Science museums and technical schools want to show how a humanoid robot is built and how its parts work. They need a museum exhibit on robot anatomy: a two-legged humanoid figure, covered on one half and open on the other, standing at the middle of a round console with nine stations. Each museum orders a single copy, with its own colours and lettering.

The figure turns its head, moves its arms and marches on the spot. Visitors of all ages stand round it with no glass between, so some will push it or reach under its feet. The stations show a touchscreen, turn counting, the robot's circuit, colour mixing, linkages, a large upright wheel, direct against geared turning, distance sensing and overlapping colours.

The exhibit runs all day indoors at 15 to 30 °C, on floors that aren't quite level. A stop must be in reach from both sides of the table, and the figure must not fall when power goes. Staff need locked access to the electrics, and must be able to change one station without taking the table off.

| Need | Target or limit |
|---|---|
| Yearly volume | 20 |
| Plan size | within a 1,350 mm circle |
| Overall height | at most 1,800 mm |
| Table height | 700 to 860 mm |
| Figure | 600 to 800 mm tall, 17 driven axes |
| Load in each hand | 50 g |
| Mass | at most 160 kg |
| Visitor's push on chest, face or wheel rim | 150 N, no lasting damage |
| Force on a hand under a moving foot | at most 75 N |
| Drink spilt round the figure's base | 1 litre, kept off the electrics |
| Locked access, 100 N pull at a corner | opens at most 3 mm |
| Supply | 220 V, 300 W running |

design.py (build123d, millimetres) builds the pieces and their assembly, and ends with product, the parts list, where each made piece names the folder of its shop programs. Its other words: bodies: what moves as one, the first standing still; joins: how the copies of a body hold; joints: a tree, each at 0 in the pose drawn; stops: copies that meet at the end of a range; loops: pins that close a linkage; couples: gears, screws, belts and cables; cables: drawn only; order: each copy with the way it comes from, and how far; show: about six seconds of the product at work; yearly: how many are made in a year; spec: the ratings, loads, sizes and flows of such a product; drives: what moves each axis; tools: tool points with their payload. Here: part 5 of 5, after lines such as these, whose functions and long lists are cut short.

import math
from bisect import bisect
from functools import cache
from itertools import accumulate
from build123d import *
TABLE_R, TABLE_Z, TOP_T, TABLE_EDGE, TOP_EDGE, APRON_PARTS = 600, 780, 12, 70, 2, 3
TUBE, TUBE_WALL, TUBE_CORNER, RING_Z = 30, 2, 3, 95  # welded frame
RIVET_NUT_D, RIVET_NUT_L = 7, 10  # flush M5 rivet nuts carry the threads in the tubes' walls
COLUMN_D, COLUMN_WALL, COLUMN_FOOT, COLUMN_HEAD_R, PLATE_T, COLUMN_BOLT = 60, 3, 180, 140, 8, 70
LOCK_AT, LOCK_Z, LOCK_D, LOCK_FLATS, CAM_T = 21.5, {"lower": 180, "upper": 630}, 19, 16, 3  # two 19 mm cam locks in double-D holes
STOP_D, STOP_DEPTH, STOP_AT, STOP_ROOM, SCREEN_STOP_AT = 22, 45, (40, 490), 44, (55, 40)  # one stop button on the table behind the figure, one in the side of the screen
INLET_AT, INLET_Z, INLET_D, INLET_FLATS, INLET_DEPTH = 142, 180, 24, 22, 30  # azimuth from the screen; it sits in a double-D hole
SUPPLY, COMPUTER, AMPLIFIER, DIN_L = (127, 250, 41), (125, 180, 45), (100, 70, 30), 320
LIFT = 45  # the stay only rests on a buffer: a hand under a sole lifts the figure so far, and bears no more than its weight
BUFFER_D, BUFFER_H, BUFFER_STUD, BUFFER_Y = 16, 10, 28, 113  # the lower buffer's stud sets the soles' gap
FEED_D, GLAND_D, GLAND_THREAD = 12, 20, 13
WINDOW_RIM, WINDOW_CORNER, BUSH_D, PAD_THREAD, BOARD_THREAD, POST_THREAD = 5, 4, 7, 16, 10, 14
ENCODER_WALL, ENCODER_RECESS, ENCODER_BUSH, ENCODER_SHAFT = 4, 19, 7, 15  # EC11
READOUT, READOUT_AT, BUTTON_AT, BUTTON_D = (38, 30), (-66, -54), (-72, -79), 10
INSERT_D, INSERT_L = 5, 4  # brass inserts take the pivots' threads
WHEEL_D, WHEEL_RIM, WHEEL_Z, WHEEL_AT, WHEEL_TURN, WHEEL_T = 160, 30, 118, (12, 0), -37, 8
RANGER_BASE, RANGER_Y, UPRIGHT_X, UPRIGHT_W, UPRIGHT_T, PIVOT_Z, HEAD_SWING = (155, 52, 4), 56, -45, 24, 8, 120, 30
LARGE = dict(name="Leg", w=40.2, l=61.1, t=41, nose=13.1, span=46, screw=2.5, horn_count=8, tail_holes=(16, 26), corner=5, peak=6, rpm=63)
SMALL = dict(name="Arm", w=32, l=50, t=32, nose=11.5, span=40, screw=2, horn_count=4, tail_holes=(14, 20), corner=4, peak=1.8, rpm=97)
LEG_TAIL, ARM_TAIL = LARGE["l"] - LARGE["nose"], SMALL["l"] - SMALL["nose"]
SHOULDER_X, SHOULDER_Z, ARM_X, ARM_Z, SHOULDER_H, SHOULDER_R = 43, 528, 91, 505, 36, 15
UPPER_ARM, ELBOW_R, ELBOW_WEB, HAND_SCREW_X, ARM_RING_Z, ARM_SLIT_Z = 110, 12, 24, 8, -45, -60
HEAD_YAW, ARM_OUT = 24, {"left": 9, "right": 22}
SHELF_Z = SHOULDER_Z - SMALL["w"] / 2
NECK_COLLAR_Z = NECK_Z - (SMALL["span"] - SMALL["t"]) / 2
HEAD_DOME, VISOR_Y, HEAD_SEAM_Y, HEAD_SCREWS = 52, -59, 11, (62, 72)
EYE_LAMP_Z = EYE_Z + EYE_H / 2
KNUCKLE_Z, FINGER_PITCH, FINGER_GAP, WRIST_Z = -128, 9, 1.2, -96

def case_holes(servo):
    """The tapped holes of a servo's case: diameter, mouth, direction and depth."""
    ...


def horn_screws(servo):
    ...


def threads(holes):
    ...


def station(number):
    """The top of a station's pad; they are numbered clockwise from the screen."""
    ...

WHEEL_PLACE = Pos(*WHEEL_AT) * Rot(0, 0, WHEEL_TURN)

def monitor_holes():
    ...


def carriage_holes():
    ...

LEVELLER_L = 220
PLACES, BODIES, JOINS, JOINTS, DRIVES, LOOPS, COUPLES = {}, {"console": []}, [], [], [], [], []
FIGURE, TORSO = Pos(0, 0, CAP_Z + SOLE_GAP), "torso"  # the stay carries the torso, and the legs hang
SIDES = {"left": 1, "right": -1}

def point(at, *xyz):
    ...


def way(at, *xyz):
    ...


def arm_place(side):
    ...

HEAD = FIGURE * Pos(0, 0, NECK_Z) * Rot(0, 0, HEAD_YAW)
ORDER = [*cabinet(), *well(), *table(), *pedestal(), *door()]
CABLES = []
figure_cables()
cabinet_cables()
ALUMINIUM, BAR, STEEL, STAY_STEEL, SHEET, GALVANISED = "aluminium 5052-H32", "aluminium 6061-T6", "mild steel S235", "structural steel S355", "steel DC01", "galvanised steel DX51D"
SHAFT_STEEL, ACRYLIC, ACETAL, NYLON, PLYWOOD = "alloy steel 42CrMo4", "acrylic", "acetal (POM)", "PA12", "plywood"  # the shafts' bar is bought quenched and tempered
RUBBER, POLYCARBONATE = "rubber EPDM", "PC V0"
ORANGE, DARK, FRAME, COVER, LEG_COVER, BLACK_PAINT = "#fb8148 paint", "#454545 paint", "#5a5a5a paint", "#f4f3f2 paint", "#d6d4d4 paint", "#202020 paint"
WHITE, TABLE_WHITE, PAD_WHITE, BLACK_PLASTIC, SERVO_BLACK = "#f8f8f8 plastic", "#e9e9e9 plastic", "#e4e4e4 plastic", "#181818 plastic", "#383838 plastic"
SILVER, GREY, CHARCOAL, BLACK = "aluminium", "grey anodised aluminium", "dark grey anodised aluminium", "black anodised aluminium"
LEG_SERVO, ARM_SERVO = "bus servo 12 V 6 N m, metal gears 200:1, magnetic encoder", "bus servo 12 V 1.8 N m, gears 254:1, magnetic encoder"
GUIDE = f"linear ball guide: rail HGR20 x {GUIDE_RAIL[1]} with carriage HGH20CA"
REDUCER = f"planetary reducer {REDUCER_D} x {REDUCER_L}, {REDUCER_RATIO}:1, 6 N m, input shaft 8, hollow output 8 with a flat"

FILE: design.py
def made(folder, material, finish):
    return {"folder": folder, "material": material, "finish": finish}


def bought(name, finish=None, grams=None, tapped=None, material=None):
    return {key: value for key, value in dict(bought=name, finish=finish, grams=grams, threads=tapped, material=material).items() if value}


def thread(d, pitch, start, end, male=True):
    return {"male": male, "d": d, "pitch": pitch, "from": [0, 0, start], "to": [0, 0, end]}


def both(**angles):
    return {f"{side} {name.replace('_', ' ')}": angle for side in SIDES for name, angle in angles.items()}


def stride(side, hip, knee, spread=0):
    """A leg's pose with its sole level."""
    roll = -SIDES[side] * spread
    return {f"{side} {name}": angle for name, angle in (("hip pitch", hip), ("knee", knee), ("ankle pitch", knee - hip), ("hip roll", roll), ("ankle roll", -roll))}


product = {
    "name": "Museum exhibit: anatomy of a humanoid robot",
    "yearly": 20,
    "pieces": {
        "Frame ring": made("frame_ring", STEEL, ORANGE),
        "Lower rail": made("lower_rail", STEEL, ORANGE),
        "Anchor sleeve": made("anchor_sleeve", STEEL, ORANGE),
        "Post": made("post", STEEL, ORANGE),
        "Upper rail": made("upper_rail", STEEL, ORANGE),
        "Cross bar": made("cross_bar", STEEL, ORANGE),
        "Floor pan": made("floor_pan", SHEET, ORANGE),
        "Skirt": made("skirt", SHEET, ORANGE),
        "Drum skin": made("drum_skin", SHEET, ORANGE),
        "Door": made("door", SHEET, ORANGE),
        "Door rib": made("door_rib", STEEL, ORANGE),
        "Door bar": made("door_bar", STEEL, ORANGE),
        "Lintel": made("lintel", SHEET, ORANGE),
        "Door stop": made("door_stop", SHEET, ORANGE),
        "Baffle": made("baffle", STEEL, ORANGE),
        "Table lug": made("table_lug", STEEL, ORANGE),
        "Plinth": made("plinth", STEEL, DARK),
        "Tray": made("tray", GALVANISED, "zinc steel"),
        "Subtop": made("subtop", PLYWOOD, "plywood"),
        "Table top": made("table_top", ACRYLIC, TABLE_WHITE),
        "Apron": made("apron", ACRYLIC, TABLE_WHITE),
        "Well floor": made("well_floor", SHEET, ORANGE),
        "Upstand": made("upstand", SHEET, ORANGE),
        "Well wall": made("well_wall", ACRYLIC, TABLE_WHITE),
        "Pedestal cap": made("pedestal_cap", ALUMINIUM, ORANGE),
        "Cap collar": made("cap_collar", BAR, ORANGE),
        "Pedestal neck": made("pedestal_neck", ACRYLIC, WHITE),
        "Column": made("column", STEEL, FRAME),
        "Column foot": made("column_foot", STEEL, FRAME),
        "Column head": made("column_head", STEEL, FRAME),
        "Guide post": made("guide_post", STEEL, FRAME),
        "Stay foot": made("stay_foot", BAR, SILVER),
        "Stay": made("stay", STAY_STEEL, COVER),
        "Stay plate": made("stay_plate", STEEL, COVER),
        "Screen base": made("screen_base", STEEL, COVER),
        "Screen hood": made("screen_hood", SHEET, COVER),
        "Screen side": made("screen_side", SHEET, COVER),
        "Screen stop side": made("screen_stop_side", SHEET, COVER),
        "Bezel": made("bezel", ACRYLIC, WHITE),
        "Pad 2": made("pad_2", ACRYLIC, PAD_WHITE),
        "Pad 3": made("pad_3", ACRYLIC, PAD_WHITE),
        "Pad 4": made("pad_4", ACRYLIC, PAD_WHITE),
        "Pad 5": made("pad_5", ACRYLIC, PAD_WHITE),
        "Pad 6": made("pad_6", ACRYLIC, PAD_WHITE),
        "Pad 7": made("pad_7", ACRYLIC, PAD_WHITE),
        "Pad 8": made("pad_8", ACRYLIC, PAD_WHITE),
        "Pad 9": made("pad_9", ACRYLIC, PAD_WHITE),
        "Label plate": made("label_plate", ACRYLIC, WHITE),
        "Small label plate": made("small_label_plate", ACRYLIC, WHITE),
        "Diagram plate": made("diagram_plate", ACRYLIC, WHITE),
        "Blue shaft": made("blue_shaft", SHAFT_STEEL, "zinc steel"),
        "Yellow shaft": made("yellow_shaft", SHAFT_STEEL, "zinc steel"),
        "Pink shaft": made("pink_shaft", SHAFT_STEEL, "zinc steel"),
        "Wheel shaft": made("wheel_shaft", SHAFT_STEEL, "zinc steel"),
        "Drive shaft": made("drive_shaft", SHAFT_STEEL, "zinc steel"),
        "Geared shaft": made("geared_shaft", SHAFT_STEEL, "zinc steel"),
        "Crank shaft": made("crank_shaft", SHAFT_STEEL, "blackened steel"),
        "Hub": made("hub", BAR, SILVER),
        "Wheel hub": made("wheel_hub", BAR, SILVER),
        "Counter disc": made("counter_disc", ALUMINIUM, "#e8c22a paint"),
        "Blue disc": made("colour_disc", ACRYLIC, "#8fd2e4 plastic"),
        "Yellow disc": made("colour_disc", ACRYLIC, "#f0e09a plastic"),
        "Pink disc": made("colour_disc", ACRYLIC, "#f2a6ba plastic"),
        "Blue filter": made("filter", ACRYLIC, "#1c9db8 plastic"),
        "Yellow filter": made("filter", ACRYLIC, "#e2bc28 plastic"),
        "Pink filter": made("filter", ACRYLIC, "#e02c74 plastic"),
        "Drive disc": made("drive_disc", ACRYLIC, "#ec8442 plastic"),
        "Upright wheel": made("upright_wheel", ALUMINIUM, "#d2bf55 paint"),
        "Drive stand": made("drive_stand", BAR, SILVER),
        "Wheel stand": made("wheel_stand", BAR, SILVER),
        "Sensor block": made("sensor_block", NYLON, BLACK_PAINT),
        "Dial": made("dial", NYLON, "#c8281e paint"),
        "Guard post": made("guard_post", BAR, GREY),
        "Guard plate": made("guard_plate", ACRYLIC, "clear"),
        "Guard rail": made("guard_rail", STEEL, BLACK_PAINT),
        "Eccentric": made("eccentric", NYLON, BLACK_PLASTIC),
        "Eccentric cap": made("eccentric_cap", ACETAL, BLACK_PLASTIC),
        "Rod": made("rod", ACETAL, BLACK_PLASTIC),
        "Rocker": made("rocker", ACETAL, BLACK_PLASTIC),
        "Pane post": made("pane_post", BAR, SILVER),
        "Pane": made("pane", ACRYLIC, "clear"),
        "Ranger base": made("ranger_base", ALUMINIUM, CHARCOAL),
        "Upright": made("upright", BAR, GREY),
        "Ranger head": made("ranger_head", NYLON, DARK),
        "Foot": made("foot", BAR, SILVER),
        "Sole": made("sole", RUBBER, "grey rubber"),
        "Ankle yoke": made("roll_yoke", ALUMINIUM, SILVER),
        "Hip yoke": made("roll_yoke", ALUMINIUM, CHARCOAL),
        "Ankle bracket": made("cross_bracket", ALUMINIUM, BLACK),
        "Hip bracket": made("cross_bracket", ALUMINIUM, SILVER),
        "Shin": made("shin", ALUMINIUM, SILVER),
        "Thigh cheek": made("thigh_cheek", ALUMINIUM, SILVER),
        "Waist": made("waist", ALUMINIUM, SILVER),
        "Back plate": made("back_plate", ALUMINIUM, BLACK),
        "Chest base": made("chest_base", ALUMINIUM, CHARCOAL),
        "Chest hatch": made("chest_hatch", ALUMINIUM, CHARCOAL),
        "Hatch liner": made("hatch_liner", POLYCARBONATE, BLACK_PLASTIC),
        "Fuse cover": made("fuse_cover", NYLON, BLACK_PLASTIC),
        "Shoulder bracket left": made("shoulder_bracket", ALUMINIUM, SILVER),
        "Shoulder bracket right": made("shoulder_bracket", ALUMINIUM, GREY),
        "Arm cheek": made("arm_cheek", ALUMINIUM, GREY),
        "Elbow yoke": made("elbow_yoke", ALUMINIUM, CHARCOAL),
        "Neck bracket": made("neck_bracket", BAR, BLACK),
        "Neck collar": made("neck_collar", BAR, BLACK),
        "Face shell": made("face_shell", NYLON, COVER),
        "Head back": made("head_back", NYLON, COVER),
        "Ear": made("ear", NYLON, COVER),
        "Visor": made("visor", "resin", "#3c3e3a plastic"),
        "Eye lens": made("eye_lens", "resin", "#e3171f plastic"),
        "Chest cover": made("chest_cover", NYLON, COVER),
        "Back cover": made("back_cover", NYLON, COVER),
        "Thigh cover": made("thigh_cover", NYLON, LEG_COVER),
        "Thigh back cover": made("thigh_back_cover", NYLON, LEG_COVER),
        "Shin cover": made("shin_cover", NYLON, LEG_COVER),
        "Shin back cover": made("shin_back_cover", NYLON, LEG_COVER),
        "Upper arm cover": made("upper_arm_cover", NYLON, COVER),
        "Upper arm back cover": made("upper_arm_back_cover", NYLON, COVER),
        "Forearm cover": made("forearm_cover", NYLON, COVER),
        "Right hand": made("right_hand", NYLON, COVER),
        "Left hand": made("left_hand", NYLON, DARK),
        "Controller board": made("controller_board", "FR4", "green plastic"),
        "Distribution board": made("distribution_board", "FR4", "black plastic"),
        "Sensor board": made("sensor_board", "FR4", "green plastic"),
        "Eye board": made("eye_board", "FR4", "green plastic"),
        "Leg servo": bought(LEG_SERVO, SERVO_BLACK, 120, threads(case_holes(LARGE))),
        "Leg servo horn": bought(LEG_SERVO, SILVER, 6, threads(horn_screws(LARGE))),
        "Arm servo": bought(ARM_SERVO, SERVO_BLACK, 49.5, threads(case_holes(SMALL))),
        "Arm servo horn": bought(ARM_SERVO, SILVER, 5, threads(horn_screws(SMALL))),
        "Idler bearing inner ring": bought("flanged ball bearing MF83ZZ 3x8x3", "steel", 0.3),
        "Idler bearing outer ring": bought("flanged ball bearing MF83ZZ 3x8x3", "steel", 0.5),
        "Idler spacer": bought("spacer ring 3.2x5.6x2", "steel", 0.1),
        "Neck bearing inner ring": bought("BEARING 6805"),
        "Neck bearing outer ring": bought("BEARING 6805"),
        "Neck spacer": bought("hexagon spacer M3 x 40, tapped at both ends", "blackened steel", 7, [thread(3, 0.5, 0, NECK_COLLAR_Z - SHELF_Z, False)]),
        "Guide rail": bought(GUIDE, "steel", 350),
        "Carriage": bought(GUIDE, "steel", 300, threads(carriage_holes())),
        "Buffer": bought("rubber buffer 16 x 10 on a steel stud M6 x 28", "black rubber", 10, [thread(6, 1, -BUFFER_H, -BUFFER_H - BUFFER_STUD)]),
        "Buffer nut": bought("ISO4032 M6"),
        "V-ring": bought("V-ring for a shaft of 20", "grey rubber", 2, material="rubber NBR"),
        "Spindle bearing inner ring": bought("flanged ball bearing F608ZZ 8x22x7", "steel", 4),
        "Spindle bearing outer ring": bought("flanged ball bearing F608ZZ 8x22x7", "steel", 9),
        "Wheel bearing inner ring": bought("flanged ball bearing F6901ZZ 12x24x6", "steel", 5),
        "Wheel bearing outer ring": bought("flanged ball bearing F6901ZZ 12x24x6", "steel", 7),
        "Clip": bought("DIN6799 6"),
        "Wheel clip": bought("DIN6799 9", "steel", 1.1),
        "Cross pin": bought("slotted spring pin ISO 8752 3x14", "blackened steel", 0.5),
        "Wheel pin": bought("slotted spring pin ISO 8752 3x20", "blackened steel", 0.7),
        "Stop pin": bought("slotted spring pin ISO 8752 3x12", "blackened steel", 0.4),
        "Wave washer": bought("wave spring washer 5.3x10, 1.5 free, 30 N at 0.7", "stainless steel", 0.1),
        "Toothed washer": bought("toothed lock washer DIN 6798 M5", "zinc steel", 0.3),
        "Shoulder screw, nylon patch": bought("shoulder screw 5 x 6, M4 x 4, locked by a nylon patch", "stainless steel", 3, [thread(4, 0.7, 0, -INSERT_L)]),  # an adhesive lock would craze the acrylic
        "Insert": bought("INSERT M4x4"),
        "Washer": bought("ISO7089 M4"),
        "Rivet nut": bought("flush rivet nut M5 for a 7 hole", "zinc steel", 1.6, [thread(5, 0.8, 0, -RIVET_NUT_L, male=False)]),
        "Clinch nut M3": bought("CLINCH M3"),
        "Clinch nut M4": bought("CLINCH M4"),
        "Standoff": bought("STANDOFF M3x8"),
        "Board spacer": bought("nylon spacer 3.2x6x4", WHITE, 0.1, material="PA6"),
        "Handwheel": bought("three-spoke handwheel 80, bore 8", BLACK_PLASTIC, 25, material="PA6-GF30"),
        "Crank wheel": bought("three-spoke handwheel 58 with handle, bore 8", BLACK_PLASTIC, 18, material="PA6-GF30"),
        "Reducer housing": bought(REDUCER, BLACK, 85),
        "Reducer output": bought(REDUCER, "steel", 7),
        "Reducer input": bought(REDUCER, "steel", 10),
        "Monitor": bought("touch monitor 10.4 inch, 12 V 10 W, VESA 75", "#0f5fae plastic", 750, threads(monitor_holes())),
        "Display": bought("LCD module 104 x 80, 5 V 1 W", BLACK_PLASTIC, 70),
        "Readout": bought("OLED module 38 x 30, 5 V", BLACK_PLASTIC, 8),
        "Push button": bought("push button M10, 24 V 0.1 A", DARK, 5, [thread(BUTTON_D, 0.75, 0, -18)]),
        "Button nut": bought("panel nut M10x0.75", "steel", 1, [thread(BUTTON_D, 0.75, 0, 2, False)]),
        "Encoder": bought("rotary encoder EC11 with detents", "steel", 4, [thread(BUSH_D, 0.75, 0, ENCODER_BUSH)]),
        "Encoder shaft": bought("rotary encoder EC11 with detents", "steel", 2),
        "Encoder nut": bought("panel nut M7x0.75", "steel", 1, [thread(BUSH_D, 0.75, 0, 2, False)]),
        "Optical switch": bought("slotted optical switch 5 V, with leads", BLACK_PLASTIC, 2, material="PC"),
        "Range sensor": bought("time-of-flight range sensor module 5 V", BLACK_PLASTIC, 1, material="PC"),
        "Leveller": bought("levelling foot 60, stem M12 with a hexagon socket, 500 kg", "zinc steel", 260, [thread(12, 1.75, LEVELLER_L, 20)]),
        "Leveller sleeve": bought("weld-in threaded sleeve M12, 18 x 30", ORANGE, 35, [thread(12, 1.75, 0, TUBE, False)], STEEL),
        "Leveller nut": bought("ISO4032 M12"),
        "Earth stud": bought("STUD M5x16"),
        "Earth nut": bought("ISO4032 M5"),
        "Hinge pin": bought("lift-off hinge 80 in bare steel, one leaf to screw and one to weld", ORANGE, 55, material=STEEL),
        "Hinge socket": bought("lift-off hinge 80 in bare steel, one leaf to screw and one to weld", ORANGE, 35, material=STEEL),
        "Lock body": bought("quarter-turn cam lock 19, 16 across flats, keyed alike", "chrome", 15, [thread(LOCK_D, 1, 0, -4.4)]),
        "Lock cam": bought("quarter-turn cam lock 19, 16 across flats, keyed alike", "chrome", 20),
        "Lock nut": bought("panel nut M19x1", "zinc steel", 4, [thread(LOCK_D, 1, 0, 3, False)]),
        "Stop button": bought("latching emergency stop button 22 mm, two break contacts 10 A, for panels to 12", "#c8281e plastic", 60, [thread(STOP_D, 1, 0, -STOP_DEPTH)]),
        "Stop button nut": bought("panel nut M22x1", BLACK_PLASTIC, 3, [thread(STOP_D, 1, 0, 5, False)]),
        "Mains inlet": bought("round mains inlet 250 V 10 A, 3 poles, 22 across flats", BLACK_PLASTIC, 30, [thread(INLET_D, 1.5, 0, -INLET_DEPTH)]),
        "Inlet nut": bought("panel nut M24x1.5", BLACK_PLASTIC, 3, [thread(INLET_D, 1.5, 0, 5, False)]),
        "Inlet boot": bought("push-on insulating boot for a body of 24", "black rubber", 10, material=RUBBER),
        "Duct": bought("slotted wiring duct 60 x 80 with lid, self-adhesive", "grey plastic", 260, material="PVC"),
        "Cable clip": bought("cable clip, screw mount with tie", BLACK_PLASTIC, 2, material="PA6"),
        "Gland": bought("cable gland M20x1.5 for cables of 7 to 13", BLACK_PLASTIC, 11, [thread(GLAND_D, 1.5, 0, -PLATE_T)], "PA6"),
        "Conduit bush": bought("push-in conduit end bush for a bore of 14", BLACK_PLASTIC, 1, material="PA6"),
        "Fan": bought("fan 80 mm 12 V 2 W", BLACK_PLASTIC, 80),
        "Speaker": bought("loudspeaker 3 inch 8 ohm 10 W", BLACK_PLASTIC, 230),
        "Servo supply": bought("enclosed power supply 220 V to 12 V 62.5 A, fused, current-limited, with terminal cover, remote on/off input and DC-OK contact", SILVER, 1640),
        "Computer": bought("fanless computer 12 V 20 W", CHARCOAL, 1100),
        "Amplifier": bought("audio amplifier 12 V 2 x 10 W", BLACK, 200),
        "DIN rail": bought(f"DIN rail 35x7.5, {DIN_L} long", "zinc steel", 110),
        "Breaker": bought("leakage breaker and main switch 220 V 6 A 30 mA, with rail clip", WHITE, 190),
        "Terminal block": bought("terminal block 76 A, with rail clip", "grey plastic", 190),
        "Relay": bought("relay 80 A, coil 12 V 2 W, with a mirror contact and rail clip", "grey plastic", 220),
        "Logic supply": bought("power supply 220 V to 12 V 5 A, fused, with rail clip", "grey plastic", 200),
        "Screw M2x6, thread lock": bought("ISO7045 M2x6"),
        "Screw M2.5x6, thread lock": bought("ISO7380 M2.5x6"),
        "Screw M2.5x8, thread lock": bought("ISO7380 M2.5x8"),
        "Screw M3x8, thread lock": bought("ISO7380 M3x8"),
        "Screw M3x10": bought("ISO7380 M3x10"),
        "Screw M3x12": bought("ISO7380 M3x12"),
        "Screw M3x25, thread lock": bought("ISO7380 M3x25"),
        "Screw M4x8, thread lock": bought("ISO7380 M4x8"),
        "Screw M4x14": bought("ISO7380 M4x14"),
        "Screw M4x16": bought("ISO7380 M4x16"),
        "Screw M4x20": bought("ISO7380 M4x20"),
        "Screw M4x30": bought("ISO7380 M4x30"),

        "Screw M5x10, thread lock": bought("ISO7380 M5x10"),
        "Screw M5x16, thread lock": bought("ISO4762 M5x16"),
        "Screw M5x40": bought("ISO7380 M5x40"),
        "Screw M5x55, thread lock": bought("ISO4762 M5x55"),
        "Dog screw, thread lock": bought("dog-point set screw ISO 4028 M6x16", "blackened steel", 2.5, [thread(6, 1, 13, 0)]),
        "Screw M8x10, thread lock": bought("ISO4762 M8x10"),
        "Screw 2.9x9.5": bought("TAPPING 2.9x9.5"),
        "Screw 2.9x19": bought("TAPPING 2.9x19"),
        "Screw 4.8x16": bought("TAPPING 4.8x16"),
    },
    "bodies": BODIES,
    "joins": JOINS,
    "joints": JOINTS,
    "loops": LOOPS,
    "couples": COUPLES,
    "drives": DRIVES,
    "stops": [{"joint": "ranger head", "at": angle, "between": ["Ranger head-1", "Stop pin-1"]} for angle in (-HEAD_SWING, HEAD_SWING)]
             + [{"joint": "lift", "at": height, "between": ["Stay foot-1", f"Buffer-{k}"]} for k, height in enumerate((0, LIFT), 1)],
    "tools": [{"on": f"{side.capitalize()} hand-1", "at": point(arm_place(side), 5 * s, 0, KNUCKLE_Z - UPPER_ARM), "payload_kg": 0.05} for side, s in SIDES.items()],
    # Mains: inlet, 220 V 6 A, to the breaker (main switch and leakage trip), then both supplies; earth to the floor pan's stud, and from there to the servo supply's case and the door's stud.
    # Servo rail, 12 V 62.5 A: servo supply, relay contact (80 A), terminal block (76 A), feed through the stay, shrouded Mega-Fit plug on the distribution board (four contacts of 23 A a pole).
    #   Each servo holds its own driver and encoder, and listens on the RS-485 pair in the same lead. A leg's stalls at 4.1 A, an arm's at 2.2 A: 56.4 A if all stall at once.
    #   Fuses in holders under a cover, and Mini-Fit plugs (9 A a contact), feed each of the ten leg servos by itself (4.1 A, fuse 5),
    #   each arm (3 servos, 6.6 A, fuse 7) and the neck (2.2 A, fuse 3); the eye lamps have a fuse of 1 A.
    #   No servo has a brake: without power the stay holds the figure, and a limb sinks by its own weight until it hangs or its rubber sole lies on the cap.
    # Logic rail, 12 V 5 A: logic supply, terminal block, then computer, monitor, amplifier (two speakers) and controller board.
    # Controller board: RS-485 to the computer, the figure and the stations; MOSFETs for the fan, the relay coil and the servo supply's remote input.
    #   Each stop button has two contacts: one lies in the coil's feed, the other in the remote input's, and either cuts the drives. Inlet, relay, remote, fan and stop have five different plugs.
    #   The board reads both chains, the relay's mirror contact and the supply's DC-OK contact; if they disagree it shows a fault and starts nothing.
    #   After a stop it waits until the screen is touched, closes the relay on the dead rail, and only then lets the supply rise.
    # Station rail, 5 V 1 A from the controller, chained through three sensor boards: readout, button and optical switch (2), display and encoders (4), range sensor (8).
    # Cores: mains and earth 1.5 mm2; with thin fluoropolymer walls, the servo rail 10, the feed 4 x 2.5 a pole, each leg servo's own 0.33, the arms' trunks 0.75 and their drops 0.33.
    "cables": CABLES,
    "order": ORDER,
    "show": [
        {"light": True, "seconds": 0.3},
        {"move": {"neck": -54, "right shoulder pitch": 110, "right shoulder roll": 10, "right elbow": 70, "left shoulder roll": 45, **stride("left", 40, 60), "crank 1": 180, "handwheel 1": 360, "pink disc": 120}, "seconds": 1.6},
        {"move": {"neck": -HEAD_YAW, "right shoulder pitch": -20, "left shoulder pitch": 75, **both(shoulder_roll=0, elbow=40), **stride("left", 0, 0), **stride("right", 40, 60), "crank 2": 180, "upright wheel": 180, "counter disc": 180}, "seconds": 1.6},
        {"move": {"neck": 20, **both(shoulder_pitch=0, shoulder_roll=55, elbow=80), **stride("left", 25, 48, 10), **stride("right", 25, 48, 10), "crank 1": 360, "handwheel 2": 180, "blue disc": 120}, "seconds": 1.4},
        {"move": {"left shoulder pitch": 50, **stride("left", 0, 0), **stride("right", 40, 20), "crank 2": 360, "yellow disc": 120, "ranger head": -25, "colour dial 1": 90, "colour dial 2": -90}, "seconds": 1},
        {"move": {"neck": 0, **both(shoulder_pitch=0, shoulder_roll=0, elbow=0), **stride("right", 0, 0)}, "seconds": 1.2},
    ],
    "spec": {"grams": 125000, "size": [2 * TABLE_R, 2 * TABLE_R, 1615], "volts": 220, "watts": 300, "loads": [
        {"on": "Back plate-1", "newtons": 150, "way": [0, 1, 0], "at": point(FIGURE, 0, ARM_TAIL, SHOULDER_Z)},
        {"on": "Face shell-1", "newtons": 150, "way": way(HEAD, 0, 1, 0), "at": point(HEAD, 0, VISOR_Y, EYE_LAMP_Z)},
        {"on": "Upright wheel-1", "newtons": 150, "way": way(station(6) * WHEEL_PLACE, 0, -1, 0), "at": point(station(6) * WHEEL_PLACE, 0, WHEEL_T, WHEEL_Z + WHEEL_D / 2 - 6)}]},
}
